**Background**

A regional education authority equips its schools for programming lessons with pupils from age 10, under a teacher's eye. It tenders for a metal robot car kit with a lifting gripper, about 1,000 cars a year. Pupils drive it on tables, make it follow lines and let it carry cups. Schools already own building parts with holes at 8 mm pitch for M3 screws.

The maker is a small firm for teaching equipment. It has machining, sheet work, printing and electronics assembly at hand, and outside suppliers for moulding, casting, stamping, circuit boards, finishing and stock components.

**Goals**

- Grip a standing cup up to 65 mm wide and at least 90 mm tall, 50 g in all, raise it by 30 mm, and keep it within 5 degrees of level.
- Drive at 0.4 m/s on a table, and climb a 5 degree ramp with the cup.
- Notice obstacles ahead and to both sides, follow a dark line 20 mm wide, and recognise coloured cards.
- Run for 1.5 hours on a charge at an average of 4 W, and recharge within 6 hours from a 5 V, 0.5 A USB socket.
- Let the control unit, with its screen and keys, also work alone on a desk.

**Constraints**

- With the gripper at rest, the car fits a storage box of 350 x 150 x 120 mm inside. It weighs at most 600 g.
- With the cup held, it stays upright when tilted by 10 degrees in any direction. Pressing its keys doesn't tip it.
- The jaws press with no more than 5 N, even if the drive stalls.
- The school's building parts can be screwed to the body and the wheels.
- Cells can't be reached without a tool. A school technician can change wheels, drives, cells and sensors with ordinary hand tools.
- Use is indoors, on dry floors and tables.

---

**A cup that has to stay level**

The cup decides the front of the car. I allow 0.5 kg for the car and 0.05 kg for the load. A gripper fixed to one swinging arm is the simplest lift, but the cup would tilt with it. The cup also hangs about 120 mm ahead of the lift axis. Cup and gripper together then ask for some 100 N mm, and a micro servo with metal gears is rated at 60 (180 at stall).

So I use a parallelogram. Two 32 mm strips, 16 mm apart in height, join an upright bracket to a carrier. The servo now sees the lifted weight on 32 mm only: 0.11 kg x 9.81 x 32 = 35 N mm. From -15 to +60 degrees the carrier rises 8 + 28 = 36 mm. The cup's overhang becomes a pull of about 4 N in the upper strip.

If both strips were 8 mm wide, the gap between them would vary from 10 to 5 mm and could pinch a small finger; a teacher's warning won't prevent that. So the lower strip is 13 mm wide, with the extra 5 mm toward the upper one. The gap then varies from 4.9 to 0.4 mm and lets no finger in from either side. The strips would meet at -17 degrees, so the controller stops the lift at -15.

Jaws that swing about fixed pivots would stand about 17 degrees open on a 65 mm cup and push it forward with 0.3 of the grip force. I keep them parallel instead, with an arm and an outer link to each finger. One servo turns the right arm, and gear teeth cut on both arms turn the left one. The arms are 43 mm long and swing 55 degrees, which opens the rubber liners to 76 mm.

With a cup between the jaws, each arm gets half the servo's torque. The jaw force is least with the arms straight: 30 N mm / 43 mm = 0.7 N. With friction of 0.8 on two liners that holds 1.1 N, against the cup's 0.5 N. At stall and fully open it is 90 / (43 x cos 45°) = 3.0 N. The controller stops closing at the servo's rated current.

**Pivots that neither wobble nor bind**

A link on a bare M3 screw gets pinched when its nut is tightened. I press stepped brass bushes into one plate and clamp them with the screw. The 1.9 mm link turns on a 4.94 mm journal in a 5.00 mm reamed hole, with 0.15 mm of end play. The rear upper pivot is the same idea with a long body. Each joint can rock by about 1 degree.

The carrier's folded floor is also the gripper's lower plate, so no screwed joint between them can spoil the jaws' aim.

**Finding room in the body**

Flat plates on posts would need separate brackets for three rangers, two gearmotors and the line board. One folded chassis gives all of them a wall or a flange. It is 164 mm long without its rear fins and 100 mm wide. The deck is 58 mm above the floor, and the front walls taper by 15 degrees a side.

Four driven wheels would scrub in every turn. Four gearmotors at 0.83 A and two servos at 0.8 A and 0.5 A would also take 4.6 A when stalled. I take two 63 mm wheels and a ball caster 78 mm ahead of the axle. On the ramp the car needs 5.4 N x (sin 5° + 0.05 for rolling) = 0.74 N, or 12 N mm a wheel. The 1:48 gearmotor is rated at 17. On 5 V it turns at 167 rpm, which is 0.55 m/s without load.

The motors can't point forward, because they would run into the side rangers' boards. They point to the tail, tilted up by 12 degrees. If they lay level, the lower fixing hole would sit at the wall's bottom edge; tilted, it has 3 mm of metal below it.

Two 14500 cells hang under the expansion board, through a window in the deck. They reach 15.75 mm below the board, so on a closed deck the boards would have to stand about 6 mm higher than their 10 mm standoffs allow. A cover screwed on from below shuts the cells in.

The line board hangs under the nose with four reflex sensors at 12 mm pitch, 7 mm above the floor. Two of them see a centred 20 mm line. The camera sits left of the gripper's servo and looks past it.

**Power for four stalled drives**

Two gearmotors, the lift's servo and the gripper's, which is limited to 0.5 A, take 3.0 A at 5 V, and the logic 0.35 A: 17 W. Through a 90% converter one 3.7 V cell would have to give 5.0 A, over its 4 A protection. Two in series give about 2.7 A, losses in cells and fuse included. They hold 7.4 Wh, which is 1.85 hours at 4 W. Drives and logic have separate converters, so a stalled wheel doesn't reset the processor. USB charges at 0.28 A and doesn't drive the car.

The controller is a board of its own on a 20-pin connector, with its own cell socket, so it works on a desk from a separate cell.

**Making a thousand a year**

Plates, links and toothed arms change often in teaching kits, and 1,000 sets don't call for stamping tools. They are laser-cut from 5052 aluminium and anodised. Pivot holes and bush seats are reamed. Brackets and carrier are 1.9 mm and folded with an inside radius of one thickness. The chassis is 1.52 mm, so its folds are tighter. The ends of the folds at its slanted walls, nose and tail are mitred in the blank, and deck holes close to a fold are made after bending, since the fold would pull them oval.

Wheel hubs and cell cover are moulded in ABS and the tyres in TPE, because they need drafted hollows or a stretchable groove. Jaw liners are die-cut rubber. Bushes, post and board spacers are turned brass, and the servo's spacers and the tail skid are acetal. Gearmotors, servos, caster, cell holders, display and camera are bought.

**Order of assembly, leads and service**

The deck gets its nuts, standoffs, front ranger and both brackets first. The lift bracket's foot screws lie under the servo, so the servo comes later. Line board, side rangers, caster, tail skid and gearmotors follow, then the two boards. The carrier gets the lower strip, then the gripper's parts from above with the gears timed, and is hung on the upper strip. The lift's servo is then pushed into its horn. Wheels, cells and cover come last.

Leads from motors, rangers and line board rise through the deck window beside or behind the cells' cover. They plug in at the board's edges. The gripper's lead has a slack loop and is tied to the deck.

**What the brief gets**

- Cup: opening met at 76 mm. Height met: with the lift down the liners touch the cup 62 mm up, well below a 90 mm rim. Grip met on paper (1.1 N held), with the friction to be tested. Lift met at 36 mm. Level to be tested: the pivots in a row from bracket to finger can add up to about 4 degrees. Missed on the ramp, where the cup leans with the car by the full 5 degrees before any play. The carrier needs a levelling drive, unless the buyer lets level count from the ramp; I have no answer yet.
- Speed: met by the sums above; about 0.5 m/s with rolling drag. Ramp: met for torque. With the cup held, the two wheels carry only about 2.5 N, so the tyres need a friction of 0.3, to be tested.
- Line: to be tested on school floors. Coloured cards: to be tested. Partway up, the jaws pass in front of the lens, and a raised cup can hide much of its view. The buyer must say whether cards are also read while carrying; if so, the camera has to move.
- Obstacles: each side has its ranger, to be tested. Ahead with empty jaws: to be tested, since the fingers hang only 24 mm above the middle of the beam, or 15 mm with the lift down. Missed ahead while carrying, because the cup stands in front of the nose ranger. Two narrow-beam rangers must look forward past its sides, turned inward so that their beams cross ahead of it and don't miss a chair leg there; their places have to be worked out.
- Run time: 1.85 hours by capacity, to be tested. Charging: 1 Ah / 0.28 A = 3.6 hours plus the final taper. But at 8.4 V a 90% charger would draw 0.28 x 8.4 / (5 x 0.9) = 0.52 A, over the socket's 0.5 A. At 0.25 A it keeps within that and takes 4 hours plus the taper, so the current must be lowered, then tested.
- Control unit alone: not met until the kit includes a desk cell, because the unit has no cell of its own off the car. It is one more 14500 cell in a screwed case, with a USB charging board and a lead to the controller's cell socket. It lasts about 3.7 Wh / (5 V x 0.35 A) = 2 hours, even if the unit alone took as much as all the logic. It is to be packed beside the car, and isn't in the model yet. The unit's audio jack is usable only on the desk, since a module socket stands in front of it on the car.
- Size: met, 310 x 132 x 108 mm. Mass: met; the pieces come to about 500 g, as allowed above, which leaves 100 g to spare.
- Tilt: I estimate 17 to 18 degrees with the cup, over the edge between caster and wheel. To be tested.
- Keys: the rear direction key lies 48 mm behind the axle and clicks at 1.6 N. About 3 N on it lifts the caster, so a skid hangs under the tail, 58 mm behind the axle and 7 mm above the floor. Met: a normal press moves nothing, and a hard one dips the tail by 7 degrees, until the skid lands. The key is then 54 mm behind the axle and the skid's foot 56 mm, so the press can't tip the car over. But a held cup leans with it, and its 5 degrees of level are missed until the key is let go. To cure that, the keys behind the axle must move forward until a hard press can't lift the caster. At the foot of the ramp the skid sinks by 58 x sin 5° = 5.1 mm and stays 1.9 mm clear.
- Jaw force: met on anything held between both jaws, 3.0 N at most even at the servo's full stall. One jaw alone, blocked near full opening, would get the whole stall torque, 180 / (43 x cos 45°) = 5.9 N. A 0.5 A limiter in this servo's supply cuts that to about 5.9 x 0.5 / 0.8 = 3.7 N: met on paper. The force, and the servo's control at the lower voltage, are to be tested.
- Building parts: met, with M3 holes at 8 mm pitch in deck, fins and wheels. On a wheel, parts that reach over the tyre need 4 mm spacers.
- Cells and service: met, as long as spare gearmotors come with capacitor and lead soldered on. Two screws hold the cover, and the named units come off with hand tools. The front ranger comes out only after the side rangers, the line board and the caster with its posts.

Three weak spots remain. The gears mesh uncovered at the front and can nip skin, so they need a guard. No finger fits between the lift strips, but skin pressed against their gap could still be nipped as it closes; that is to be tested with a soft dummy finger. The gears' 0.3 mm of backlash lets the left jaw move by about 1 mm when empty.

**What still holds up the release**

The model below still lacks the two forward rangers, the gears' guard and the desk cell. They hold up its release, as do the cup's level on the ramp, the rear keys and the charging current.

design.py (build123d, millimetres) builds the pieces and their assembly, and ends with product, the parts list, where each made piece names the folder of its shop programs. Its other words: bodies: what moves as one, the first standing still; joins: how the copies of a body hold; joints: a tree, each at 0 in the pose drawn; loops: pins that close a linkage; couples: gears, screws, belts and cables; rolls: how it runs on the floor; cables: drawn only; order: each copy with the way it comes from, and how far; show: about six seconds of the product at work; along: threaded on before the wire is fixed; in_place: wound, tied or threaded where it sits; yearly: how many are made in a year; spec: the ratings, loads, sizes and flows of such a product; drives: what moves each axis; tools: tool points with their payload. Part 1 of 3:

FILE: design.py
"""Metal educational robot car: two driven wheels, a parallelogram lift and a geared parallel gripper.

x runs to the tail, y to the car's right, z up from the floor.
"""
import math

from build123d import *


# ---- Sheet, holes and boards
SHEET = 1.9  # all plates and brackets
BEND_R = SHEET  # inside; the least that 5052 bears
OUTER_R = BEND_R + SHEET
GRID = 8
GRID_HOLE = 3.4  # M3 clearance
CLOSE_HOLE = 3.2  # M3, close
STRIP_HOLE = 4
M3, M2, M2_HOLE = 3, 2, 2.2
EYE_R = 4  # round ends of links and brackets
INSIDE_R = 1  # inside corners of cut outlines
BOARD = 1.6
STANDOFF, STANDOFF_FLATS = 10, 4.7
WASHER = 0.5

# ---- Chassis
WALL = 1.52  # one gauge under the plates, for tight folds
WALL_R = 2 * WALL  # outside of the folds
DECK_Z = 58
UNDER_Z = DECK_Z - WALL
FOLD_Z = DECK_Z - WALL_R  # where the walls become flat
SKIRT_Z, SILL_Z = 22.5, 20.5  # lower edge of the walls; underside of the flange under the nose
HALF_WIDTH, SKIRT_R = 50, 1.5
NOSE_X, SHOULDER_X, FIN_X, TAIL_X = -118, -50, 19, 46
NOSE_HALF, NOSE_FOLD_HALF = 30, 29  # on the wall; on the deck
CHEEK_ANGLE = 15
CHEEK_ENDS, CHEEK_FOLD_ENDS = (-68.3, -0.5), (-67.5, -1.1)  # from the shoulder, on the wall and on the deck
SEAM = 0.5  # the side wall begins this far behind the shoulder
SILL_X = -104  # the flange's rear edge
TAPER_X, TAIL_CORNER = 23, 36.8  # the deck tapers from there to this half width
TAIL_HALF, TAIL_LOW_HALF, TAIL_SHOULDER_Z = 35.7, 32.5, 48.5  # the tail wall narrows between the fins' tips, which lie beside it in the blank
TAIL_Z = 38  # its lower edge
FIN_ANGLE, FIN_AT = 26.5, (46.5, 46.8)  # the fin's lowest hole
FIN_LOW, FIN_HIGH, FIN_LOW_END, FIN_HIGH_END, FIN_R = -4.5, 19.7, 30.7, 17.7, 3
FIN_HOLES = [(0, 0), (1, 0), (2, 0), (3, 0), (1, 1), (2, 1), (0, 2), (1, 2), (2, 2)]  # in grid steps
DECK_ROWS = {-112: 3, -104: 4, -96: 4, -88: 4, -80: 4, -72: 5, 40: 4}  # x: holes to each side of the middle
EDGE_ROW_X, EDGE_ROW_Y, EDGE_ROW_COUNT = -16, 44, 9
WINDOW_W = 45
WINDOW_L, TONGUE_W = 100, 12  # a tongue at each end carries the cells' cover

# ---- Rangers and line board
RANGER_Z, RANGER_ALONG = 44, 29  # height; from the shoulder along the cheek
CAN_PITCH, CAN_D, CAN_H, CAN_HOLE = 32, 16, 12, 16.5
CAN_LEGS, LEG_HOLE = 10, 1.1
RANGER_FIX, RANGER_DROP = 16, 15
RANGER_L, RANGER_H, RANGER_TAB = 50, 18, 24
RANGER_SOCKET = (0, 1, 0, "under")  # x, y, turn and side on the board
LINE_FRONT, LINE_HALF, LINE_EAR, LINE_WAIST = -20, 33, -11, 26.5  # from the nose
LINE_REAR, LINE_TONGUE, LINE_TONGUE_HALF = 14, 24, 12
LINE_FIX = [(9.5, -22), (9.5, 22)]
LINE_SENSORS = [(-4.5, y, 90, "under") for y in (-18, -6, 6, 18)]
LINE_LEGS, LINE_LEG_HOLE = (5.5, 2.54), 1  # TCRT5000L
LINE_SENSOR_H, LINE_SENSOR_SPACER = 7, 5  # the lenses end 6.9 above the floor
LINE_SOCKET = (19.5, 0, 90, "top")
LINE_Z = SILL_Z - BOARD

# ---- Wheels, TT gearmotors and caster
WHEEL_R, TYRE_W, TYRE_SHOULDER_R, TYRE_LIP_R = 31.5, 14, 29.4, 26
AXLE_X, WHEEL_Y = -18, 59
RIM_R, RIM_W, TYRE_STRETCH = 28.5, 8, 0.6
HUB_WALL, WEB_Z, RING_Z, RING_D, DRAFT = 1.8, -1, 3, 7, 1
RING_HOLE, RING_ROOT, OUTER_RING_R = 3.6, 0.45, 24
BOSS_D, BOSS_BORE, HUB_FILLET = 11, 7.5, 0.7
HUB_FLOOR, SLEEVE_D, SLEEVE_L, HUB_SCREW_HOLE, SHAFT_PLAY = 1.4, 8.6, 6.5, 2.4, 0.15
TT_L, TT_W, TT_T, TT_BOX, TT_NOSE, TT_LUG = 70, 22.5, 18.8, 37.6, 11.3, 14.3  # TT gearmotor 1:48
TT_SHAFT, TT_FLAT, TT_OUT, TT_HX, TT_HY, TT_CLEAR = 5.4, 3.7, 9, 20.5, 17.5, 10
TT_TILT = 12  # the motors point to the rear and upward
TT_END = TT_LUG + 2.7 - TT_L
TT_TAB_X, TT_TAB_Y, TT_TAB_Z = TT_END + 2.2, 6.5, 4.5
GEARBOX_Y = HALF_WIDTH - WALL - TT_T  # its inner face
SHAFT_END = GEARBOX_Y + TT_T + TT_OUT - WHEEL_Y  # in the hub
CASTER_X, CASTER_PITCH, CASTER_POST, CASTER_BALL, CASTER_CUP, CASTER_FLANGE = -96, 40, 40, 12, 17, 1.5
CASTER_Z = UNDER_Z - CASTER_POST
SKID_AT, SKID_Z, SKID_D, SKID_THREAD = (40, GRID / 2), 7, 7, 12  # under a hole of the deck's rear row; it clears the foot of a 5 degree ramp

# ---- Board stack; places on a board are x, y, turn and side
STACK_X, STACK_L = -16, 103
EXPANSION_W, EXPANSION_R, CONTROLLER_W, CONTROLLER_R = 75, 5, 50, 3
SPACER_H, SPACER_D, SPACER_FOOT_D, SPACER_FOOT = 7, 5.2, 6.8, 0.8
EXPANSION_Z = DECK_Z + STANDOFF
CONTROLLER_Z = EXPANSION_Z + BOARD + SPACER_H
STANDOFF_AT = [(x, y) for x in (-46, 34) for y in (-32, 32)]
SPACER_AT = [(x, y) for x in (-48, 48) for y in (-21.5, 21.5)]
USER_PORTS = [(x, -34.2, 0, "top") for x in (-35, -23.8, -12.6, 12, 23.2)]
VISION_PORT = (-35.5, 32.2, 180, "top")
RANGER_PORTS = [(48.2, y, 90, "top") for y in (-12, 0, 12)]  # left, front and right ranger, at the rear edge
LINE_PORT = (-32, 34.2, 180, "under")  # this and the drives' sockets open at the right edge
SERVO_PORTS = [(x, 32, 180, "under") for x in (-12, 0)]  # lift and gripper
MOTOR_PORTS = [(x, 32.2, 180, "under") for x in (24, 12)]  # left and right wheel
HOLDERS_AT = [(0, -8.5, 180, "under"), (0, 8.5, 0, "under")]  # two cells in series
HOLDER_L, HOLDER_W, HOLDER_H, HOLDER_PAD = 60, 16.5, 12, 31.2
HOLDER_PEG_PITCH, HOLDER_PEG_HOLE = 52, 1.8
CELL_D, CELL_L, CELL_Z = 14.5, 52.5, 8.5  # 14500 with its protection board
STACK_AT, STACK_PINS, STACK_PITCH, STACK_SOCKET_H = (0, 17), 10, 2, 4.8  # 20-pin port
DISPLAY_AT, DISPLAY_L, DISPLAY_W, DISPLAY_H, DISPLAY_RIM, DISPLAY_TAIL = (2, 0, 0, "top"), 45, 35, 2.6, 2, 4.6
RIM_NOTCH, RIM_NOTCH_DEPTH, RIM_CLIP, RIM_CLIP_PITCH = 14, 0.6, 4, 12  # in the frame's front rim; on its right one
TAPE, FLEX_X = 2, 19
PAD_X, PAD_R = 38, 8  # direction keys
KEYS = [(-43.6, -5.5, 45, "top"), (-32.6, 5.5, 45, "top"), (-32.6, -21, 0, "top"),
        (PAD_X, PAD_R, 0, "top"), (PAD_X, -PAD_R, 0, "top"), (PAD_X - PAD_R, 0, 0, "top"), (PAD_X + PAD_R, 0, 0, "top")]
KEY_W, KEY_BODY, KEY_H, KEY_STEM = 6, 3.2, 6, 3
KEY_SPAN, KEY_LEG_PITCH, KEY_LEG_W, KEY_LEG_T = 9, 4.5, 0.7, 0.3
MODULE_PORT, CELL_PORT, JACK_AT = (38, -21.7, 0, "under"), (-32, -19.8, 0, "under"), (22, -17.5, 270, "under")
SLIDE_AT, RESET_AT = (-13, -22.5, 0, "under"), (-23, -23.2, 0, "under")
JACK_PEGS, JACK_PEG_HOLE = (-4.78, 2.23), 1.5  # PJ-320D

# ---- Cell cover: a tub round the holders, screwed to the deck from below
COVER_L, COVER_W, COVER_WALL, COVER_R, COVER_DRAFT = 73.4, 37.5, 1.2, 7, 0.75  # at the deck's underside
COVER_PLAY, COVER_GAP = 0.3, 1.2  # to the tongues; to the board
COVER_FIX, EAR_W, EAR_T, CLINCH_HOLE = 42, 10, 1.6, 4.2
FOAM_L, FOAM_W, FOAM_T, FOAM_SQUEEZE = 40, 22, 2, 0.6  # between cover and cells
FOAM_Z = EXPANSION_Z - CELL_Z - CELL_D / 2 + FOAM_SQUEEZE - FOAM_T

# Sockets: pins, pitch, width, thickness, depth, and the body's middle and the solder tails from the footprint's origin
GH_SIDE, GH_TOP = (4, 1.25, 8.25, 4.25, 4.4, -0.25, 2.4), (4, 1.25, 8.25, 4.25, 4.05, 0.4, -2.5)  # JST GH
GH3_SIDE, GH3_TOP = ((3, 1.25, 7, *kind[3:]) for kind in (GH_SIDE, GH_TOP))
PH4_SIDE, PH2_SIDE = (4, 2, 12, 5.5, 6, -1.4, 4.2), (2, 2, 8, 5.5, 6, -1.4, 4.2)  # JST PH
SERVO_SIDE = (3, 2.54, 10.2, 4.6, 9, 0, 7)  # shrouded servo header
SOCKET_WALL, SOCKET_BACK, PLUG_GRIP, PLUG_TIGHT = 0.8, 1.2, 3, 0.04

# ---- Vision board and its bracket
VISION_Y, VISION_Z, VISION_W, VISION_PITCH = -24, 92, 32, 24
SENSOR_FOOT_X, SENSOR_LEG_X = -96, -92  # the foot's holes; the legs' front face
CAMERA_W, CAMERA_PLUG_Y = 8.5, 9
VISION_SOCKET = (0, -10.8, 0, "top")
SIDE_KEYS = [(12.8, 0, 0, "top"), (-12.8, 0, 180, "top")]

# ---- Micro servo: the ears' underside is z = 0, the output is the z axis
SERVO_L, SERVO_W, SERVO_EARS, SERVO_EAR_T, SERVO_HOLES = 22.8, 12.2, 32.3, 2.5, 27.8
SERVO_UP, SERVO_DOWN, SERVO_AXIS, SERVO_COLLAR_D, SERVO_COLLAR_H = 6.8, 15.9, 6.1, 11.6, 4
SERVO_MID = SERVO_AXIS - SERVO_L / 2
SERVO_FIX = (SERVO_MID - SERVO_HOLES / 2, SERVO_MID + SERVO_HOLES / 2)
SERVO_PLAY, SERVO_LEAD_Z = 0.5, -12
SPLINE_D, SPLINE_TEETH, SPLINE_TOP = 4.8, 21, 13.8
HORN_FACE, HORN_T, HORN_HUB_D, HORN_HUB_H, HORN_TIP_R = 15, 1.5, 7.2, 3.7, 2.4
LIFT_HORN_T, LIFT_HORN_REACH, LIFT_HORN_ROOT_R, LIFT_HORN_TIP_R = 2.5, 14, 4.5, 3
HORN_RISE = HORN_FACE - SERVO_EAR_T  # from the plate that the ears lie on

# ---- Pivots: each link turns on the journal of a pressed-in bush, and is guided between its collar and a plate or a screw's flange
PIVOT_HOLE, SEAT_HOLE, LEAD_IN = 5, 4.5, 0.3  # both reamed
JOURNAL_D, SPIGOT_D, SPIGOT_L, COLLAR_D, COLLAR, BUSH_BORE = 4.94, 4.52, 1.8, 7.6, 0.6, 3.1
END_PLAY = 0.15  # just over the scatter of the sheet; a link rocks by about 1 degree
JOURNAL_L = SHEET + END_PLAY
FORK = COLLAR + JOURNAL_L  # between the plates of a pair

# ---- Lift
LIFT_X, LIFT_Z, LIFT_ARM, LIFT_RANGE = -88, 76, 32, [-15, 60]
LIFT_ARM_W = 13  # leaves 0.4 to 4.9 to the link, too little for a finger; they would meet at -17 degrees
LINK_X, LINK_Z = LIFT_X + GRID, LIFT_Z + 2 * GRID
BRACKET_Y = 8  # the face that the servo lies on
BRACKET_FRONT, BRACKET_HOLES = -108, 4
BRACKET_TOE, BRACKET_KNEE, BRACKET_FOOT_Y = -111, 84, 24
BRACKET_FIX = [(CASTER_X, CASTER_PITCH / 2), (LIFT_X, CASTER_PITCH / 2)]
TABS, TAB_W, TAB_PLAY, RELIEF = (-108, -76), 2.6, 0.2, 2  # two tabs locate the bracket in slots of the deck
STRIP_Y = BRACKET_Y - HORN_RISE  # inner face of both strips
CARRIER_X, CARRIER_Y = LIFT_X - LIFT_ARM, STRIP_Y + END_PLAY / 2 + COLLAR
POST_D, POST_L = 6.5, BRACKET_Y - SHEET - CARRIER_Y  # from the bracket to the collar
NECK_Y = 5.3  # the carrier's floor passes the lift bracket
TIE_AT, TIE_W, TIE_T, SERVO_LEAD = (-72, 32), 2.5, 1, 1.2  # through two holes of the deck

# ---- Gripper
GRIP_X, GEAR_Y, GRIP_Z = -140, 12.25, 74  # the gears' axes; top of base and fingers
ARM_L, ARM_W, ARM_ANGLE, GRIP_RANGE = 43, 6, 10, [0, 55]
OUTER_DX, OUTER_DY = 9.5, 21.45  # from an arm's pivot to its link's
MODULE, TEETH, TIP_R, ROOT_R, TOOTH, PRESSURE_ANGLE = 2, 12, 14.2, 9.8, 3.18, 20  # 0.3 of backlash
FINGER_L, FINGER_W, FINGER_TIP_R, CRANK_W, JAW_GAP = 54.2, 7.1, 6.5, 5.8, 1
SCALLOPS, SCALLOP_FIRST, SCALLOP_PITCH, SCALLOP_R, SCALLOP_DEPTH, TOOTH_R = 6, 8.7, 8.2, 2.6, 2, 1.3
LINER_T, LINER_PROUD = 2, JAW_GAP / 2  # rubber in the slot of each jaw; closed, the two liners meet
BASE_FRONT = [(2, -11), (4.8, -4), (5.5, 12), (5.5, GEAR_Y + OUTER_DY)]  # outlines from the middle between the gears
BASE_REAR = [(13.2, 35.2), (19.5, 20), (20.3, 11.5), (22.3, 11.5)]
BASE_NOTCH = [(22.3, 4.3), (15.5, 4.3)]  # round the carrier and its nut
BASE_NECK = [(15.5, -1.7), (3, -15.7)]
GEAR_ROOM = TIP_R + 0.6  # the base is cut back round the drive gear, whose height the servo sets
FLOOR_REAR = [(13.5, GEAR_Y + OUTER_DY), (CARRIER_X - EYE_R - GRIP_X, GEAR_Y)]
SERVO_PLATE = [(0, -GEAR_Y), (5.8, 3), (OUTER_DX, GEAR_Y + OUTER_DY), (-5.7, 30.5), (-5.7, 4)]  # middles of its round corners
SERVO_SPACER_D = 7
HORN_ANGLE = 75  # from the drive arm, toward a tooth
SHIM_T, SHIM_W = 0.46, 4.2  # between horn and drive arm, so that the horn's tip passes over the driven gear
TOP_Z = GRIP_Z - SHEET  # undersides of the three layers
LINK_LAYER_Z = TOP_Z - SHEET - END_PLAY / 2
LOW_Z = TOP_Z - FORK - SHEET
SERVO_PLATE_Z = LINK_LAYER_Z + SHIM_T + HORN_RISE
SERVO_SPACER_H = SERVO_PLATE_Z - GRIP_Z
KNUCKLE_X = GRIP_X - ARM_L * math.cos(math.radians(ARM_ANGLE))
KNUCKLE_Y = GEAR_Y - ARM_L * math.sin(math.radians(ARM_ANGLE))
JAW_Y = JAW_GAP / 2 - KNUCKLE_Y  # a finger's inner edge, from its knuckle

ON_FLOOR = (Align.CENTER, Align.CENTER, Align.MIN)
HANGING = (Align.CENTER, Align.CENTER, Align.MAX)
UP, DOWN, LEFT, RIGHT, FORWARD, BACK = (0, 0, 1), (0, 0, -1), (0, -1, 0), (0, 1, 0), (-1, 0, 0), (1, 0, 0)


# ---- Planes and shared sketches

def polar(radius, angle):
    return radius * math.cos(math.radians(angle)), radius * math.sin(math.radians(angle))


def facing(origin, way):
    """An upright plane that looks the given way."""
    return Plane(origin=origin, x_dir=Vector(UP).cross(Vector(way)), z_dir=way)


def cheek_plane(side):
    """Outer face of a slanted front wall; side is -1 on the left."""
    across, back = polar(1, CHEEK_ANGLE)
    return facing((SHOULDER_X, side * HALF_WIDTH, 0), (-back, side * across, 0))


SIDE_WALL, NOSE_WALL, TAIL_WALL = facing((0, -HALF_WIDTH, 0), LEFT), facing((NOSE_X, 0, 0), FORWARD), facing((TAIL_X, 0, 0), BACK)


def fold(wall, start, level, way, radius=OUTER_R, sheet=SHEET):
    """Section of the fold between a wall's outer face and the flat face at that level, which looks up (way 1) or down (-1)."""
    with BuildSketch() as section:
        Circle(radius)
        Circle(radius - sheet, mode=Mode.SUBTRACT)
        Rectangle(radius, radius, align=(Align.MIN, Align.MIN), mode=Mode.INTERSECT)
    middle = wall.from_local_coords((start, level - way * radius, -radius))
    return Plane(origin=middle, x_dir=wall.z_dir, z_dir=-way * wall.x_dir) * section.sketch


def mitred_fold(wall, on_deck, on_wall):
    """The fold from the deck down to a wall. Its two ends are cut aslant in the blank, so each winds from its place on the deck to its place on the wall."""
    axis, sections = wall.shift_origin(wall.from_local_coords((0, FOLD_Z, 0))).offset(-WALL_R), []
    for angle in range(-15, 106, 15):
        start, end = (a + (b - a) * angle / 90 for a, b in zip(on_deck, on_wall))
        with BuildSketch(axis.location * Rotation(angle, 0, 0)) as section:
            Polygon((start, WALL / 2), (end, WALL / 2), (end, WALL_R + WALL), (start, WALL_R + WALL), align=None)
        sections.append(section.sketch)
    with BuildPart() as bend:
        extrude(fold(wall, on_deck[0] - WALL_R, DECK_Z, 1, WALL_R, WALL), amount=on_deck[1] - on_deck[0] + 2 * WALL_R, dir=wall.x_dir)
        loft(sections, mode=Mode.INTERSECT)
    return bend.part


def corners(sketch, *points):
    """The sketch's corners nearest to these points."""
    return [sketch.vertices().sort_by_distance((*point, 0))[0] for point in points]


def inside_corners(sketch):
    """The sharp corners that point into a sketch's outline."""
    face, found = sketch.face(), []
    for vertex in face.outer_wire().vertices():
        a, b = [edge.tangent_at(0) if (edge @ 0 - Vector(vertex)).length < 0.001 else -edge.tangent_at(1) for edge in face.edges() if vertex in edge.vertices()]
        if a.get_angle(b) < 165 and not face.is_inside(Vector(vertex) + (a + b).normalized() * 0.05):
            found.append(vertex)
    return found


def rims(part, d):
    """The edges of a part's holes of that diameter."""
    return part.edges().filter_by(GeomType.CIRCLE).filter_by(lambda edge: edge.is_closed and math.isclose(2 * edge.radius, d))


def bar(start, end, width):
    """A strip with round ends about two points."""
    run = Vector(end) - Vector(start)
    with BuildSketch() as strip:
        with Locations(Vector(start) + run / 2):
            SlotCenterToCenter(run.length, width, rotation=math.degrees(math.atan2(run.Y, run.X)))
    return strip.sketch


def fin_point(along, across):
    (ax, az), (bx, bz) = polar(along, FIN_ANGLE), polar(across, FIN_ANGLE + 90)
    return FIN_AT[0] + ax + bx, FIN_AT[1] + az + bz


def ranger_holes(middle):
    with BuildSketch() as holes:
        with Locations((middle, RANGER_Z)), GridLocations(CAN_PITCH, 0, 2, 1):
            Circle(CAN_HOLE / 2)
        with Locations((middle, RANGER_Z - RANGER_DROP)), GridLocations(RANGER_FIX, 0, 2, 1):
            Circle(GRID_HOLE / 2)
    return holes.sketch


def deck_window():
    """The opening under the boards, and the holes of the two self-clinching nuts in its tongues."""
    with BuildSketch() as window:
        RectangleRounded(WINDOW_L, WINDOW_W, EYE_R)
        with PolarLocations(COVER_L / 2 + COVER_PLAY, 2):
            Rectangle(WINDOW_L, TONGUE_W, align=(Align.MIN, Align.CENTER), mode=Mode.SUBTRACT)
        fillet([v for v in window.vertices() if abs(v.Y) < TONGUE_W], 2 * INSIDE_R)
        with PolarLocations(COVER_FIX, 2):
            Circle(CLINCH_HOLE / 2)
    return window.sketch


def servo_cutout():
    """Window and tapped ear holes of a micro servo, about its output."""
    with BuildSketch() as cutout:
        with Locations((SERVO_MID, 0)):
            RectangleRounded(SERVO_L + SERVO_PLAY, SERVO_W + SERVO_PLAY, SERVO_PLAY)
        with Locations(*[(x, 0) for x in SERVO_FIX]):
            Circle(M2 / 2)
    return cutout.sketch


def gear_outline():
    """Involute wheel with a tooth on +x; each flank is two arcs, and each gap has a round root."""
    pitch_r = MODULE * TEETH / 2
    base_r = pitch_r * math.cos(math.radians(PRESSURE_ANGLE))
    roll = lambda r: math.degrees(math.tan(math.acos(base_r / r)) - math.acos(base_r / r))
    half = lambda r: math.degrees(TOOTH / 2 / pitch_r) + roll(pitch_r) - roll(r)
    radii = [base_r + (TIP_R - base_r) * share for share in (0, 0.12, 0.35, 0.65, 1)]
    step = 360 / TEETH
    with BuildSketch() as wheel:
        with BuildLine():
            for angle in [k * step for k in range(TEETH)]:
                for side in (-1, 1):
                    flank = [polar(r, angle + side * half(r)) for r in radii]
                    ThreePointArc(*flank[:3])
                    ThreePointArc(*flank[2:])
                    Line(flank[0], polar(ROOT_R + 0.9, angle + side * half(base_r)))
                ThreePointArc(polar(TIP_R, angle - half(TIP_R)), polar(TIP_R, angle), polar(TIP_R, angle + half(TIP_R)))
                ThreePointArc(polar(ROOT_R + 0.9, angle + half(base_r)), polar(ROOT_R, angle + step / 2), polar(ROOT_R + 0.9, angle + step - half(base_r)))
        make_face()
    return wheel.sketch


def spline_outline(play):
    """Servo output spline, 4.8 mm with 21 teeth."""
    with BuildSketch() as spline:
        Polygon(*[polar(SPLINE_D / 2 + play - 0.25 * (k % 2), 180 * k / SPLINE_TEETH) for k in range(2 * SPLINE_TEETH)], align=None)
    return spline.sketch


# ---- Folded pieces

def make_chassis():
    cheek = cheek_plane(-1)
    deck_y, deck_front, deck_rear, side_front = HALF_WIDTH - WALL_R, NOSE_X + WALL_R, TAIL_X - WALL_R, SHOULDER_X + SEAM
    on_deck = lambda along: tuple(cheek.from_local_coords((along, 0, -WALL_R)))[:2]
    left_edge = [(deck_front, -NOSE_FOLD_HALF), *map(on_deck, CHEEK_FOLD_ENDS), (side_front, -deck_y), (TAPER_X, -deck_y), (deck_rear, -TAIL_CORNER)]
    fin_foot = (SKIRT_Z - fin_point(0, FIN_LOW)[1]) / math.sin(math.radians(FIN_ANGLE))
    with BuildPart() as chassis:
        with BuildSketch(SIDE_WALL) as side:
            tips = fin_point(FIN_LOW_END, FIN_LOW), fin_point(FIN_HIGH_END, FIN_HIGH)
            Polygon((side_front, FOLD_Z), (side_front, SKIRT_Z), fin_point(fin_foot, FIN_LOW), *tips, (FIN_X, FOLD_Z), align=None)
            fillet(corners(side, *tips), FIN_R)
            fillet(corners(side, fin_point(fin_foot, FIN_LOW)), EYE_R)
            fillet(corners(side, (SHOULDER_X, SKIRT_Z)), SKIRT_R)
            with Locations(*[fin_point(GRID * along, GRID * across) for along, across in FIN_HOLES]):
                Circle(CLOSE_HOLE / 2, mode=Mode.SUBTRACT)
            with Locations((AXLE_X, WHEEL_R)):  # shaft and screws of the TT gearmotor
                Circle(TT_CLEAR / 2, mode=Mode.SUBTRACT)
                with PolarLocations(TT_HX, 1, TT_TILT), GridLocations(0, TT_HY, 1, 2):
                    Circle(CLOSE_HOLE / 2, mode=Mode.SUBTRACT)
        extrude(amount=-WALL)
        extrude(fold(SIDE_WALL, side_front, DECK_Z, 1, WALL_R, WALL), amount=FIN_X - side_front, dir=SIDE_WALL.x_dir)
        with BuildSketch(cheek) as slant:
            with Locations((CHEEK_ENDS[0], SKIRT_Z)):
                Rectangle(CHEEK_ENDS[1] - CHEEK_ENDS[0], FOLD_Z - SKIRT_Z, align=(Align.MIN, Align.MIN))
            fillet(slant.vertices().group_by(Axis.Y)[0], SKIRT_R)
            add(ranger_holes(-RANGER_ALONG), mode=Mode.SUBTRACT)
        extrude(amount=-WALL)
        add(mitred_fold(cheek, CHEEK_FOLD_ENDS, CHEEK_ENDS))
        mirror(about=Plane.XZ)

        with BuildSketch(Plane.XY.offset(UNDER_Z)):
            Polygon(*left_edge, *[(x, -y) for x, y in reversed(left_edge)], align=None)
            for x, count in DECK_ROWS.items():
                with Locations((x, 0)), GridLocations(0, GRID, 1, 2 * count):
                    Circle(GRID_HOLE / 2, mode=Mode.SUBTRACT)
            with Locations((EDGE_ROW_X, 0)), GridLocations(GRID, 2 * EDGE_ROW_Y, EDGE_ROW_COUNT, 2):
                Circle(GRID_HOLE / 2, mode=Mode.SUBTRACT)
            with Locations(*[(STACK_X + x, y) for x, y in STANDOFF_AT]):
                Circle(GRID_HOLE / 2, mode=Mode.SUBTRACT)
            with Locations((STACK_X, 0)):
                add(deck_window(), mode=Mode.SUBTRACT)
            with Locations(*[(x, BRACKET_Y - SHEET / 2) for x in TABS]):
                Rectangle(TAB_W + TAB_PLAY, SHEET + TAB_PLAY, mode=Mode.SUBTRACT)
        extrude(amount=WALL)

        with BuildSketch(NOSE_WALL):
            with Locations((0, FOLD_Z)):
                Rectangle(2 * NOSE_HALF, FOLD_Z - SILL_Z - WALL_R, align=(Align.CENTER, Align.MAX))
            add(ranger_holes(0), mode=Mode.SUBTRACT)
        extrude(amount=-WALL)
        add(mitred_fold(NOSE_WALL, (-NOSE_FOLD_HALF, NOSE_FOLD_HALF), (-NOSE_HALF, NOSE_HALF)))
        extrude(fold(NOSE_WALL, -NOSE_HALF, SILL_Z, -1, WALL_R, WALL), amount=2 * NOSE_HALF, dir=NOSE_WALL.x_dir)
        with BuildSketch(Plane.XY.offset(SILL_Z)) as sill:
            with Locations((deck_front, 0)):
                Rectangle(SILL_X - deck_front, 2 * NOSE_HALF, align=(Align.MIN, Align.CENTER))
            fillet(sill.vertices().group_by(Axis.X)[-1], FIN_R)
            with Locations(*[(NOSE_X + x, y) for x, y in LINE_FIX]):
                Circle(GRID_HOLE / 2, mode=Mode.SUBTRACT)
        extrude(amount=WALL)

        with BuildSketch(TAIL_WALL) as tail:
            edge = [(TAIL_LOW_HALF, TAIL_Z), (TAIL_LOW_HALF, TAIL_SHOULDER_Z), (TAIL_HALF, FOLD_Z)]
            Polygon(*edge, *[(-y, z) for y, z in reversed(edge)], align=None)
            fillet(tail.vertices().filter_by(lambda corner: corner.Y < FOLD_Z - 1), FIN_R)
        extrude(amount=-WALL)
        add(mitred_fold(TAIL_WALL, (-TAIL_CORNER, TAIL_CORNER), (-TAIL_HALF, TAIL_HALF)))
    return chassis.part


def make_lift_bracket():
    """Stands on z = 0, with the lift axis over the origin and the servo's face on y = 0."""
    toe, front, tabs = BRACKET_TOE - LIFT_X, BRACKET_FRONT - LIFT_X, [x - LIFT_X for x in TABS]
    rear, fold_front, fold_rear = tabs[1] + TAB_W / 2, tabs[0] + TAB_W / 2 + RELIEF, tabs[1] - TAB_W / 2 - RELIEF
    knee, row = BRACKET_KNEE - DECK_Z, LINK_Z - DECK_Z
    wall = facing((0, -SHEET, 0), LEFT)
    with BuildPart() as bracket:
        with BuildSketch(wall) as upright:
            Polygon((toe, OUTER_R), (rear, OUTER_R), (rear, row + EYE_R), (front, row + EYE_R), (front, knee + front - toe), (toe, knee), align=None)
            fillet(upright.vertices().group_by(Axis.Y)[-1], EYE_R)
            fillet(corners(upright, (toe, knee), (front, knee + front - toe)), 2 * INSIDE_R)
            with Locations(*[(x, OUTER_R) for x in tabs]):
                Rectangle(TAB_W, OUTER_R + SHEET, align=(Align.CENTER, Align.MAX))
            chamfer(upright.vertices().group_by(Axis.Y)[0], 2 * LEAD_IN)
            with Locations((fold_front - RELIEF / 2, OUTER_R), (fold_rear + RELIEF / 2, OUTER_R)):
                Circle(RELIEF / 2, mode=Mode.SUBTRACT)
            with Locations((0, LIFT_Z - DECK_Z)):
                add(servo_cutout(), mode=Mode.SUBTRACT)
            with Locations((LINK_X - LIFT_X, row)):
                Circle(SEAT_HOLE / 2, mode=Mode.SUBTRACT)
                with Locations(*[(-GRID * k, 0) for k in range(1, BRACKET_HOLES)]):
                    Circle(STRIP_HOLE / 2, mode=Mode.SUBTRACT)
        extrude(amount=-SHEET)
        chamfer(rims(bracket, SEAT_HOLE).sort_by(Axis.Y)[0], LEAD_IN)
        extrude(fold(wall, fold_front, 0, -1), amount=fold_rear - fold_front, dir=wall.x_dir)
        with BuildSketch() as foot:
            with Locations((fold_front, BEND_R)):
                Rectangle(fold_rear - fold_front, BRACKET_FOOT_Y - BRACKET_Y - BEND_R, align=(Align.MIN, Align.MIN))
            fillet(foot.vertices().group_by(Axis.Y)[-1], EYE_R)
            with Locations(*[(x - LIFT_X, y - BRACKET_Y) for x, y in BRACKET_FIX]):
                Circle(GRID_HOLE / 2, mode=Mode.SUBTRACT)
        extrude(amount=SHEET)
    return bracket.part


def make_carrier():
    """The lower pivot is the y axis, and the collars lie on y = 0. Its floor is the gripper's lower plate, so no screw sets the jaws' aim."""
    floor, top = LOW_Z - LIFT_Z, LINK_Z - LIFT_Z
    front, rear, root = CARRIER_X - EYE_R - GRIP_X, CARRIER_X + EYE_R - GRIP_X, CARRIER_Y + OUTER_R  # the fold, from between the gears
    wall = facing((0, 0, 0), LEFT)
    with BuildPart() as carrier:
        with BuildSketch(wall) as upright:
            Polygon((-EYE_R, floor + OUTER_R), (EYE_R, floor + OUTER_R), (EYE_R, top - EYE_R), (GRID, top - EYE_R), (GRID, top + EYE_R), (-EYE_R, top + EYE_R), align=None)
            with Locations((GRID, top)):
                Circle(EYE_R)
            fillet(corners(upright, (-EYE_R, top + EYE_R)), EYE_R)
            fillet(corners(upright, (EYE_R, top - EYE_R)), INSIDE_R)
            with Locations((0, GRID), (0, top)):
                Circle(STRIP_HOLE / 2, mode=Mode.SUBTRACT)
            with Locations((0, 0), (GRID, top)):
                Circle(SEAT_HOLE / 2, mode=Mode.SUBTRACT)
        extrude(amount=-SHEET)
        chamfer(rims(carrier, SEAT_HOLE).group_by(Axis.Y)[0], LEAD_IN)
        extrude(fold(wall, -EYE_R, floor, -1), amount=2 * EYE_R, dir=wall.x_dir)
        with BuildSketch(Plane(origin=(GRIP_X - CARRIER_X, -CARRIER_Y, floor))) as plate:
            neck = [(front, NECK_Y), (rear, NECK_Y), (rear, root), (front - RELIEF, root), (front - RELIEF, CARRIER_Y)]
            add(base_outline([*FLOOR_REAR, *neck], SEAT_HOLE))
            fillet(corners(plate, neck[0], neck[1], neck[-1]), INSIDE_R)
            with Locations((front - RELIEF / 2, root)):
                Circle(RELIEF / 2, mode=Mode.SUBTRACT)
            fillet(inside_corners(plate), INSIDE_R)
        extrude(amount=SHEET)
        chamfer(rims(carrier, SEAT_HOLE).group_by(Axis.Z)[1], LEAD_IN)
    return carrier.part


def make_sensor_bracket():
    """Stands on z = 0, with the foot's holes on the y axis."""
    back, top = SENSOR_LEG_X + SHEET - SENSOR_FOOT_X, VISION_Z - VISION_PITCH / 2 - DECK_Z
    wall = facing((back, 0, 0), BACK)
    with BuildPart() as bracket:
        with BuildSketch() as foot:
            with Locations((-EYE_R, 0)):
                Rectangle(back - OUTER_R + EYE_R, VISION_W, align=(Align.MIN, Align.CENTER))
                Rectangle(back + EYE_R, VISION_PITCH - 2 * EYE_R - SHEET, align=(Align.MIN, Align.CENTER))
            fillet(foot.vertices().group_by(Axis.X)[0], EYE_R)
            fillet(foot.vertices().group_by(Axis.X)[-1], INSIDE_R)
            with GridLocations(0, GRID, 1, 4):
                Circle(GRID_HOLE / 2, mode=Mode.SUBTRACT)
        extrude(amount=SHEET)
        with BuildSketch(wall):
            with GridLocations(VISION_PITCH, 0, 2, 1):
                with Locations((0, OUTER_R)):
                    Rectangle(2 * EYE_R, top - OUTER_R, align=(Align.CENTER, Align.MIN))
                with Locations((0, top)):
                    Circle(EYE_R)
                with Locations(*[(0, top - GRID * k) for k in range(3)]):
                    Circle(GRID_HOLE / 2, mode=Mode.SUBTRACT)
        extrude(amount=-SHEET)
        for y in (-VISION_PITCH / 2, VISION_PITCH / 2):
            extrude(fold(wall, y - EYE_R, 0, -1), amount=2 * EYE_R, dir=wall.x_dir)
    return bracket.part


# ---- Flat pieces; links run along +x from their first pivot

def make_lift_arm():
    with BuildPart() as arm:
        with BuildSketch():
            with Locations(((LIFT_ARM - GRID) / 2, EYE_R - LIFT_ARM_W / 2)):  # wider toward the link, which lies on -y
                RectangleRounded(LIFT_ARM + GRID + 2 * EYE_R, LIFT_ARM_W, EYE_R)
            Circle(M2_HOLE / 2, mode=Mode.SUBTRACT)  # for the spline's screw
            with Locations((-GRID, 0)):  # tapped for the horn's screw, behind the axis
                Circle(M2 / 2, mode=Mode.SUBTRACT)
            with Locations((LIFT_ARM / 2, 0)), GridLocations(GRID, 0, 3, 1):
                Circle(STRIP_HOLE / 2, mode=Mode.SUBTRACT)
            with Locations((LIFT_ARM, 0)):
                Circle(PIVOT_HOLE / 2, mode=Mode.SUBTRACT)
        extrude(amount=SHEET)
        chamfer(rims(arm, PIVOT_HOLE).group_by(Axis.Z)[0], LEAD_IN)
    return arm.part


def make_lift_link():
    with BuildPart() as link:
        with BuildSketch():
            add(bar((0, 0), (LIFT_ARM, 0), 2 * EYE_R))
            with Locations((LIFT_ARM / 2, 0)), GridLocations(GRID, 0, 3, 1):
                Circle(STRIP_HOLE / 2, mode=Mode.SUBTRACT)
            with Locations((0, 0), (LIFT_ARM, 0)):
                Circle(PIVOT_HOLE / 2, mode=Mode.SUBTRACT)
        extrude(amount=SHEET)
        chamfer(rims(link, PIVOT_HOLE).group_by(Axis.Z)[0], LEAD_IN)
    return link.part


BASE_PIVOTS = [(0, -GEAR_Y), (OUTER_DX, -GEAR_Y - OUTER_DY), (OUTER_DX, GEAR_Y + OUTER_DY)]  # driven arm, left link, right link


def base_outline(rear, hole):
    """The bar from the left link's pivot to the driven arm's, and the bridge behind the horn to the right link's."""
    with BuildSketch() as outline:
        add(bar(BASE_PIVOTS[0], BASE_PIVOTS[1], 2 * EYE_R))
        Polygon(*reversed([*BASE_FRONT, *rear, BASE_NECK[-1]]), align=None)
        with Locations(BASE_PIVOTS[2]):
            Circle(EYE_R)
        with Locations(*BASE_PIVOTS):
            Circle(hole / 2, mode=Mode.SUBTRACT)
    return outline.sketch


def make_gripper_base():
    with BuildPart() as base:
        with BuildSketch() as outline:
            add(base_outline([*BASE_REAR, *BASE_NOTCH, BASE_NECK[0]], CLOSE_HOLE))
            with Locations((0, GEAR_Y)):
                Circle(GEAR_ROOM, mode=Mode.SUBTRACT)
            fillet(inside_corners(outline), INSIDE_R)
            horns = [v for v in outline.vertices() if math.isclose(math.hypot(v.X, v.Y - GEAR_Y), GEAR_ROOM)]
            fillet([*horns, *corners(outline, BASE_REAR[-1], BASE_NOTCH[0])], INSIDE_R)
        extrude(amount=SHEET)
    return base.part


def make_servo_plate():
    with BuildPart() as plate:
        with BuildSketch():
            Polygon(*SERVO_PLATE, align=None)
            offset(amount=EYE_R)
            with Locations((0, GEAR_Y)):
                add(servo_cutout(), rotation=-90, mode=Mode.SUBTRACT)
            with Locations(BASE_PIVOTS[0], BASE_PIVOTS[2]):
                Circle(CLOSE_HOLE / 2, mode=Mode.SUBTRACT)
        extrude(amount=SHEET)
    return plate.part


def toothed_arm(timing):
    """A wheel, turned by timing, with the arm that carries a finger."""
    with BuildSketch() as outline:
        add(gear_outline(), rotation=timing)
        Rectangle(ARM_L, ARM_W, align=(Align.MIN, Align.CENTER))
        if timing:  # the two teeth beside the arm merge into its root
            Polygon(polar(ROOT_R, -timing), polar(TIP_R - 1, -timing - 3), (TIP_R + 2, -ARM_W / 2), (TIP_R + 2, ARM_W / 2), polar(TIP_R - 1, timing + 3), polar(ROOT_R, timing), align=None)
        else:  # the gaps beside it are filled
            with Locations((ROOT_R, 0)):
                Rectangle(4, 2 * ARM_W - 2)
        with Locations((ARM_L, 0)):
            Circle(EYE_R)
            Circle(PIVOT_HOLE / 2, mode=Mode.SUBTRACT)
        fillet([v for v in inside_corners(outline) if v.X > ARM_L / 2], INSIDE_R)
    return outline.sketch


def make_drive_arm():
    with BuildPart() as arm:
        with BuildSketch():
            add(toothed_arm(180 / TEETH))
            with Locations((0, 0), polar(GRID, HORN_ANGLE)):  # horn screws
                Circle(M2_HOLE / 2, mode=Mode.SUBTRACT)
        extrude(amount=SHEET)
        chamfer(rims(arm, PIVOT_HOLE).group_by(Axis.Z)[0], LEAD_IN)
    return arm.part


def make_horn_shim():
    """It lies under the horn's hub and screw, and ends short of the driven gear's teeth."""
    with BuildPart() as shim:
        with BuildSketch() as outline:
            Circle(HORN_HUB_D / 2)
            add(bar((0, 0), (GRID, 0), SHIM_W))
            fillet(inside_corners(outline), INSIDE_R)
            with Locations((0, 0), (GRID, 0)):
                Circle(M2_HOLE / 2, mode=Mode.SUBTRACT)
        extrude(amount=SHIM_T)
    return shim.part


def make_driven_arm():
    with BuildPart() as arm:
        with BuildSketch():
            add(toothed_arm(0))
            Circle(PIVOT_HOLE / 2, mode=Mode.SUBTRACT)
        extrude(amount=SHEET)
        chamfer(rims(arm, PIVOT_HOLE).group_by(Axis.Z)[0], LEAD_IN)
    return arm.part


def make_outer_link():
    with BuildPart() as link:
        with BuildSketch() as outline:
            Rectangle(ARM_L, ARM_W, align=(Align.MIN, Align.CENTER))
            with Locations((0, 0), (ARM_L, 0)):
                Circle(EYE_R)
                Circle(PIVOT_HOLE / 2, mode=Mode.SUBTRACT)
            fillet(inside_corners(outline), INSIDE_R)
        extrude(amount=SHEET)
        chamfer(rims(link, PIVOT_HOLE).group_by(Axis.Z)[0], LEAD_IN)
    return link.part


def scallops(proud, first=0):
    with BuildSketch() as row:
        with Locations(*[(-SCALLOP_FIRST - SCALLOP_PITCH * k, JAW_Y + SCALLOP_DEPTH - SCALLOP_R) for k in range(first, SCALLOPS)]):
            Circle(SCALLOP_R - proud)
    return row.sketch


def finger_outline(hole):
    """The right-hand finger about its knuckle; turned over, it is the left one."""
    with BuildSketch() as outline:
        with Locations((0, JAW_Y)):
            Rectangle(FINGER_L, FINGER_W, align=(Align.MAX, Align.MIN))
        fillet(corners(outline, (-FINGER_L, JAW_Y + FINGER_W)), FINGER_TIP_R)
        with Locations((0, JAW_Y + FINGER_W / 2)):
            Circle(FINGER_W / 2)
        add(bar((0, 0), (OUTER_DX, OUTER_DY), CRANK_W))
        with Locations((OUTER_DX, OUTER_DY)):
            Circle(EYE_R)
        fillet(inside_corners(outline), INSIDE_R)
        add(scallops(0), mode=Mode.SUBTRACT)
        fillet([v for v in outline.vertices() if abs(v.Y - JAW_Y) < 0.01 and 1 - FINGER_L < v.X < -1], TOOTH_R)
        with Locations((0, 0), (OUTER_DX, OUTER_DY)):
            Circle(hole / 2, mode=Mode.SUBTRACT)
    return outline.sketch


def make_finger():
    with BuildPart() as finger:
        extrude(finger_outline(CLOSE_HOLE), amount=SHEET)
    return finger.part


def make_lower_finger():
    """It holds the bushes, which go in from either face."""
    with BuildPart() as finger:
        extrude(finger_outline(SEAT_HOLE), amount=SHEET)
        chamfer(rims(finger, SEAT_HOLE), LEAD_IN)
    return finger.part


def make_jaw_liner():
    """Self-adhesive rubber that follows the finger's scallops, and stands proud of them."""
    edge, back, root = JAW_Y - LINER_PROUD, JAW_Y + FINGER_W - LINER_PROUD, -SCALLOP_FIRST - SCALLOP_R + LINER_PROUD
    with BuildPart() as liner:
        with BuildSketch() as outline:
            Polygon((-FINGER_L, edge), (root, edge), (root, back), (-FINGER_L, back), align=None)
            fillet(corners(outline, (-FINGER_L, back)), FINGER_TIP_R - LINER_PROUD)
            add(scallops(LINER_PROUD, 1), mode=Mode.SUBTRACT)
            fillet([*outline.vertices().group_by(Axis.Y)[0], *corners(outline, (root, back))], INSIDE_R)
        extrude(amount=LINER_T)
    return liner.part


# ---- Turned pieces

SPACER_CHAMFER = 0.3


def make_pivot_bush():
    """Its spigot's end is z = 0."""
    with BuildPart() as bush:
        Cylinder(SPIGOT_D / 2, SPIGOT_L, align=ON_FLOOR)
        with Locations((0, 0, SPIGOT_L)):
            Cylinder(COLLAR_D / 2, COLLAR, align=ON_FLOOR)
            Cylinder(JOURNAL_D / 2, FORK, align=ON_FLOOR)
        ends = bush.edges().filter_by(GeomType.CIRCLE).group_by(Axis.Z)
        chamfer(ends[0] + ends[-1], LEAD_IN)
        Hole(BUSH_BORE / 2)
    return bush.part


def make_link_post():
    """The upper link's rear pivot: a bush with a long body. Its journal's end is z = 0."""
    with BuildPart() as post:
        Cylinder(JOURNAL_D / 2, JOURNAL_L, align=ON_FLOOR)
        with Locations((0, 0, JOURNAL_L)):
            Cylinder(COLLAR_D / 2, COLLAR, align=ON_FLOOR)
        with Locations((0, 0, FORK)):
            Cylinder(POST_D / 2, POST_L, align=ON_FLOOR)
            Cylinder(SPIGOT_D / 2, POST_L + SPIGOT_L, align=ON_FLOOR)
        ends = post.edges().filter_by(GeomType.CIRCLE).group_by(Axis.Z)
        chamfer(ends[0] + ends[-1], LEAD_IN)
        Hole(BUSH_BORE / 2)
    return post.part


def make_servo_spacer():
    with BuildPart() as spacer:
        Cylinder(SERVO_SPACER_D / 2, SERVO_SPACER_H, align=ON_FLOOR)
        chamfer(spacer.edges().filter_by(GeomType.CIRCLE), SPACER_CHAMFER)
        Hole(CLOSE_HOLE / 2)
    return spacer.part


def make_tail_skid():
    """It hangs from z = 0, tapped for its screw, with a round foot."""
    with BuildPart() as skid:
        Cylinder(SKID_D / 2, UNDER_Z - SKID_Z, align=HANGING)
        chamfer(skid.edges().group_by(Axis.Z)[-1], 2 * SPACER_CHAMFER)  # clears the fold of the tail
        fillet(skid.edges().group_by(Axis.Z)[0], SKID_D / 2 - 1)
        Hole(M3 / 2, SKID_THREAD)
    return skid.part


def make_board_spacer():
    with BuildPart() as spacer:
        Cylinder(SPACER_D / 2, SPACER_H, align=ON_FLOOR)
        chamfer(spacer.edges().group_by(Axis.Z)[-1], SPACER_CHAMFER)
        Cylinder(SPACER_FOOT_D / 2, SPACER_FOOT, align=ON_FLOOR)
        Hole(M3 / 2)
    return spacer.part


# ---- Moulded pieces; a wheel's middle plane is z = 0 and its outside looks to +z

def make_wheel_hub():
    lean = lambda height: height * math.tan(math.radians(DRAFT))
    low, high, web_top, floor_top = -RIM_W / 2, RIM_W / 2, WEB_Z + HUB_WALL, SHAFT_END + HUB_FLOOR
    inner = RIM_R - HUB_WALL
    rings = [(GRID * i, GRID * j) for i in range(-2, 3) for j in range(-2, 3) if 0 < abs(i) + abs(j) < 4]
    rings += [polar(OUTER_RING_R, angle) for angle in range(0, 360, 45)]
    with BuildPart() as ring:
        Cone(RING_D / 2, RING_D / 2 - lean(RING_Z - web_top), RING_Z - web_top, align=ON_FLOOR)
        Cylinder(RING_D / 2 + RING_ROOT, HUB_WALL / 2, align=HANGING)
        fillet(ring.edges().filter_by(GeomType.CIRCLE).group_by(Axis.Z)[1].sort_by(SortBy.RADIUS)[0], RING_ROOT)
    with BuildPart() as hub:
        with BuildSketch(Plane.XZ) as section:
            Polygon((0, SHAFT_END - SLEEVE_L), (SLEEVE_D / 2 - lean(SLEEVE_L), SHAFT_END - SLEEVE_L), (SLEEVE_D / 2, WEB_Z - 1.2),
                    (BOSS_D / 2, WEB_Z), (inner, WEB_Z), (inner + lean(WEB_Z - low), low), (RIM_R, low), (RIM_R - lean(RIM_W), high - 0.5), (RIM_R - lean(RIM_W) - 0.5, high),
                    (inner + lean(high - web_top), high), (inner, web_top), (BOSS_D / 2, web_top), (BOSS_D / 2 - lean(RING_Z - web_top), RING_Z), (0, RING_Z), align=None)
            fillet([v for v in section.vertices() if abs(v.X - inner) < 0.01 or v.Y < web_top - 0.01 and SLEEVE_D / 2 - 0.01 < v.X < BOSS_D / 2 + 0.01], HUB_FILLET)
        revolve(axis=Axis.Z)
        with Locations(*[(x, y, web_top) for x, y in rings]):
            add(ring.part)
        with Locations(*[(x, y, WEB_Z) for x, y in rings]):
            Cone(RING_HOLE / 2, RING_HOLE / 2 + lean(RING_Z - WEB_Z), RING_Z - WEB_Z, align=ON_FLOOR, mode=Mode.SUBTRACT)
        with Locations((0, 0, floor_top)):
            Cone(BOSS_BORE / 2 - lean(RING_Z - floor_top), BOSS_BORE / 2, RING_Z - floor_top, align=ON_FLOOR, mode=Mode.SUBTRACT)
        with BuildSketch(Plane.XY.offset(SHAFT_END)):  # TT gearmotor shaft, 5.4 with two flats
            Circle((TT_SHAFT + SHAFT_PLAY) / 2)
            Rectangle(TT_FLAT + SHAFT_PLAY, 2 * TT_SHAFT, mode=Mode.INTERSECT)
        extrude(amount=-SLEEVE_L, mode=Mode.SUBTRACT)
        chamfer(hub.faces().sort_by(Axis.Z)[0].inner_wires()[0].edges(), 0.4)
        Hole(HUB_SCREW_HOLE / 2)
    return hub.part


def make_tyre():
    side, groove = TYRE_W / 2, RIM_W / 2
    with BuildPart() as tyre:
        with BuildSketch(Plane.XZ) as section:
            with BuildLine():
                ThreePointArc((TYRE_SHOULDER_R, -side), (WHEEL_R, 0), (TYRE_SHOULDER_R, side))
                Polyline((TYRE_SHOULDER_R, side), (TYRE_LIP_R, side), (TYRE_LIP_R - 0.3, groove), (RIM_R - TYRE_STRETCH, groove),
                         (RIM_R - TYRE_STRETCH, -groove), (TYRE_LIP_R - 0.3, -groove), (TYRE_LIP_R, -side), (TYRE_SHOULDER_R, -side))
            make_face()
            fillet([v for v in section.vertices() if abs(v.Y) > side - 0.01], 0.8)
        revolve(axis=Axis.Z)
    return tyre.part

def make_cell_cover():
    """The ears' top is z = 0. The wall thins toward its rim, which leads it into the deck's window."""
    depth, rise = UNDER_Z - FOAM_Z, EXPANSION_Z - COVER_GAP - UNDER_Z
    with BuildPart() as hollow:
        with BuildSketch():
            RectangleRounded(COVER_L - 2 * COVER_WALL, COVER_W - 2 * COVER_WALL, COVER_R - COVER_WALL)
        section = hollow.pending_faces[0]
        extrude(amount=-depth, taper=COVER_DRAFT)
        fillet(hollow.faces().sort_by(Axis.Z)[0].edges(), COVER_R - COVER_WALL - 1)
        extrude(section, amount=rise, taper=-COVER_DRAFT)
    with BuildPart() as cover:
        with BuildSketch() as plan:
            RectangleRounded(COVER_L, COVER_W, COVER_R)
        extrude(amount=-depth - COVER_WALL, taper=COVER_DRAFT)
        fillet(cover.faces().sort_by(Axis.Z)[0].edges(), COVER_R - 1)
        extrude(plan.sketch, amount=rise, taper=COVER_DRAFT)
        with BuildSketch():
            SlotCenterToCenter(2 * COVER_FIX, EAR_W)
            with PolarLocations(COVER_FIX, 2):
                Circle(GRID_HOLE / 2, mode=Mode.SUBTRACT)
        extrude(amount=-EAR_T)
        add(hollow.part, mode=Mode.SUBTRACT)
    return cover.part


# ---- Circuit boards, bare, with the underside on z = 0

def on_board(place):
    """Where a part sits on its board."""
    x, y, turn, side = place
    return Location((x, y, BOARD * (side == "top")), (0, 0, turn)) * Location((0, 0, 0), (0, 180 * (side == "under"), 0))


def make_expansion_board():
    with BuildPart() as board:
        with BuildSketch():
            RectangleRounded(STACK_L, EXPANSION_W, EXPANSION_R)
            with Locations(*STANDOFF_AT, *SPACER_AT):
                Circle(CLOSE_HOLE / 2, mode=Mode.SUBTRACT)
            with Locations(*[place[:2] for place in HOLDERS_AT]), GridLocations(HOLDER_PEG_PITCH, 0, 2, 1):
                Circle(HOLDER_PEG_HOLE / 2, mode=Mode.SUBTRACT)
        extrude(amount=BOARD)
    return board.part


def make_controller_board():
    with BuildPart() as board:
        with BuildSketch():
            RectangleRounded(STACK_L, CONTROLLER_W, CONTROLLER_R)
            with Locations(*SPACER_AT):
                Circle(CLOSE_HOLE / 2, mode=Mode.SUBTRACT)
            with Locations(*[(on_board(JACK_AT) * Location((x, 0))).position for x in JACK_PEGS]):
                Circle(JACK_PEG_HOLE / 2, mode=Mode.SUBTRACT)
        extrude(amount=BOARD)
    return board.part


def make_ranger_board():
    with BuildPart() as board:
        with BuildSketch() as outline:
            Rectangle(RANGER_L, RANGER_H)
            Rectangle(RANGER_TAB, RANGER_DROP + EYE_R, align=(Align.CENTER, Align.MAX))
            fillet(outline.vertices(), 2)
            with Locations((0, -RANGER_DROP)), GridLocations(RANGER_FIX, 0, 2, 1):
                Circle(CLOSE_HOLE / 2, mode=Mode.SUBTRACT)
            with GridLocations(CAN_PITCH, CAN_LEGS, 2, 2):
                Circle(LEG_HOLE / 2, mode=Mode.SUBTRACT)
        extrude(amount=BOARD)
    return board.part


def make_line_board():
    """The origin lies under the nose wall."""
    half = [(LINE_FRONT, LINE_HALF), (LINE_EAR, LINE_HALF), (0, LINE_WAIST), (LINE_REAR, LINE_WAIST), (LINE_REAR, LINE_TONGUE_HALF), (LINE_TONGUE, LINE_TONGUE_HALF)]
    with BuildPart() as board:
        with BuildSketch() as outline:
            Polygon(*[(x, -y) for x, y in half], *reversed(half), align=None)
            fillet(outline.vertices(), 3)
            with Locations(*LINE_FIX):
                Circle(CLOSE_HOLE / 2, mode=Mode.SUBTRACT)
            with Locations(*[Location((x, y), turn) for x, y, turn, _ in LINE_SENSORS]), GridLocations(*LINE_LEGS, 2, 2):
                Circle(LINE_LEG_HOLE / 2, mode=Mode.SUBTRACT)
        extrude(amount=BOARD)
    return board.part


def make_vision_board():
    with BuildPart() as board:
        with BuildSketch():
            RectangleRounded(VISION_W, VISION_W, EYE_R)
            with GridLocations(VISION_PITCH, VISION_PITCH, 2, 2):
                Circle(CLOSE_HOLE / 2, mode=Mode.SUBTRACT)
        extrude(amount=BOARD)
    return board.part


# ---- Bought: drives

def make_gearbox():
    with BuildPart() as box:
        with Locations((TT_NOSE - TT_BOX / 2, 0, 0)):
            Box(TT_BOX, TT_W, TT_T, align=ON_FLOOR)
        fillet(box.edges().filter_by(Axis.Z).group_by(Axis.X)[-1], 5)
        fillet(box.edges().filter_by(Axis.Z).group_by(Axis.X)[0], 1.5)
        chamfer(box.faces().sort_by(Axis.Z)[-1].edges() + box.faces().sort_by(Axis.Z)[0].edges(), 0.5)
        with Locations((TT_LUG, 0, TT_T / 2)):  # front lug
            Box(6, 5.4, 3, align=(Align.MAX, Align.CENTER, Align.CENTER))
            Cylinder(2.7, 3)
            Hole(M3 / 2)
        with Locations((0, 0, TT_T)):
            Cylinder(4.5, 0.8)  # ring round the shaft
        with Locations((-11, 0, -1)):
            Cylinder(2, 2)  # locating peg
        with Locations((-16, 0, TT_T / 2)):
            Box(2, TT_W + 1.6, 3)  # hooks for the strap
        with Locations((-TT_HX, 0, 0)), GridLocations(0, TT_HY, 1, 2):
            Hole(CLOSE_HOLE / 2)
        Hole(TT_SHAFT / 2 + 0.1)
    return box.part


def make_motor():
    with BuildPart() as motor:
        with BuildSketch(Plane.YZ.offset(TT_NOSE - TT_BOX)):
            with Locations((0, TT_T / 2)):
                Circle(10.1)
                Rectangle(21, 15.1, mode=Mode.INTERSECT)
        extrude(amount=TT_END + 3 - TT_NOSE + TT_BOX)
        with BuildSketch(Plane.YZ.offset(TT_END + 3)):
            with Locations((0, TT_T / 2)):
                Circle(5)  # rear bearing
        extrude(amount=-2)
        with Locations((TT_TAB_X, 0, TT_TAB_Z)), GridLocations(0, 2 * TT_TAB_Y, 1, 2):
            Box(2.4, 0.4, 1.6)  # solder tabs
    return motor.part


def make_suppressor():
    """An axial capacitor across the motor's tabs."""
    x, z, reach = TT_TAB_X - 0.8, TT_TAB_Z - 1.6, 0.8
    with BuildPart() as capacitor:
        with Locations(Plane(origin=(x, 0, z), z_dir=RIGHT)):
            Cylinder(1.25, 4)
            fillet(capacitor.edges().filter_by(GeomType.CIRCLE), 0.6)
            Cylinder(0.25, 2 * TT_TAB_Y + 0.8)
        with Locations((x, 0, z)), GridLocations(0, 2 * TT_TAB_Y, 1, 2):
            Cylinder(0.2, reach, align=ON_FLOOR)
    return capacitor.part


def make_motor_strap():
    with BuildPart() as strap:
        with Locations((TT_END, 0, TT_T / 2)):
            Box(-14 - TT_END, TT_W + 1.8, 5.4, align=(Align.MIN, Align.CENTER, Align.CENTER))
            with Locations((1, 0, 0)):
                Box(TT_L, TT_W + 0.2, 6, align=(Align.MIN, Align.CENTER, Align.CENTER), mode=Mode.SUBTRACT)
        with Locations((-16, 0, TT_T / 2)):
            Box(2.4, TT_W + 4, 3.4, mode=Mode.SUBTRACT)
    return strap.part


def make_wheel_shaft():
    with BuildPart() as shaft:
        with BuildSketch():
            Circle(TT_SHAFT / 2)
            Rectangle(TT_FLAT, TT_SHAFT, mode=Mode.INTERSECT)
        extrude(amount=TT_T + TT_OUT)
        with Locations((0, 0, TT_T / 2)):
            Cylinder(TT_SHAFT / 2, TT_T - 1)  # round in its bearings
        with Locations((0, 0, TT_T + TT_OUT)):
            Hole(0.85, 7)
    return shaft.part


def make_servo_case():
    collar_top = SERVO_UP + SERVO_COLLAR_H
    with BuildPart() as case:
        with Locations((SERVO_MID, 0, -SERVO_DOWN)):
            Box(SERVO_L, SERVO_W, SERVO_UP + SERVO_DOWN, align=ON_FLOOR)
        fillet(case.edges().filter_by(Axis.Z), 0.4)
        with BuildSketch():
            with Locations((SERVO_MID, 0)):
                RectangleRounded(SERVO_EARS, SERVO_W, 0.4)
            with Locations(*[(x, 0) for x in SERVO_FIX]):
                Circle(M2_HOLE / 2, mode=Mode.SUBTRACT)
        extrude(amount=SERVO_EAR_T)
        with BuildSketch(Plane.XY.offset(SERVO_UP)):
            Circle(SERVO_COLLAR_D / 2)
            with Locations((-6.6, 0)):
                Circle(2.8)  # cover of the last idler
        extrude(amount=SERVO_COLLAR_H)
        with Locations((0, 0, collar_top)):
            Hole(SPLINE_D / 2 + 0.05, 4)
        with Locations((SERVO_AXIS, 0, SERVO_LEAD_Z)):
            Box(2, 4, 1.8, mode=Mode.SUBTRACT)  # the lead leaves here
    return case.part


def make_servo_output():
    collar_top = SERVO_UP + SERVO_COLLAR_H
    with BuildPart() as output:
        with Locations((0, 0, collar_top)):
            Cylinder(SPLINE_D / 2, 4, align=HANGING)
        extrude(Plane.XY.offset(collar_top) * spline_outline(0), amount=SPLINE_TOP - collar_top)
        with Locations((0, 0, SPLINE_TOP)):
            Hole(M2 / 2, 4.5)
    return output.part
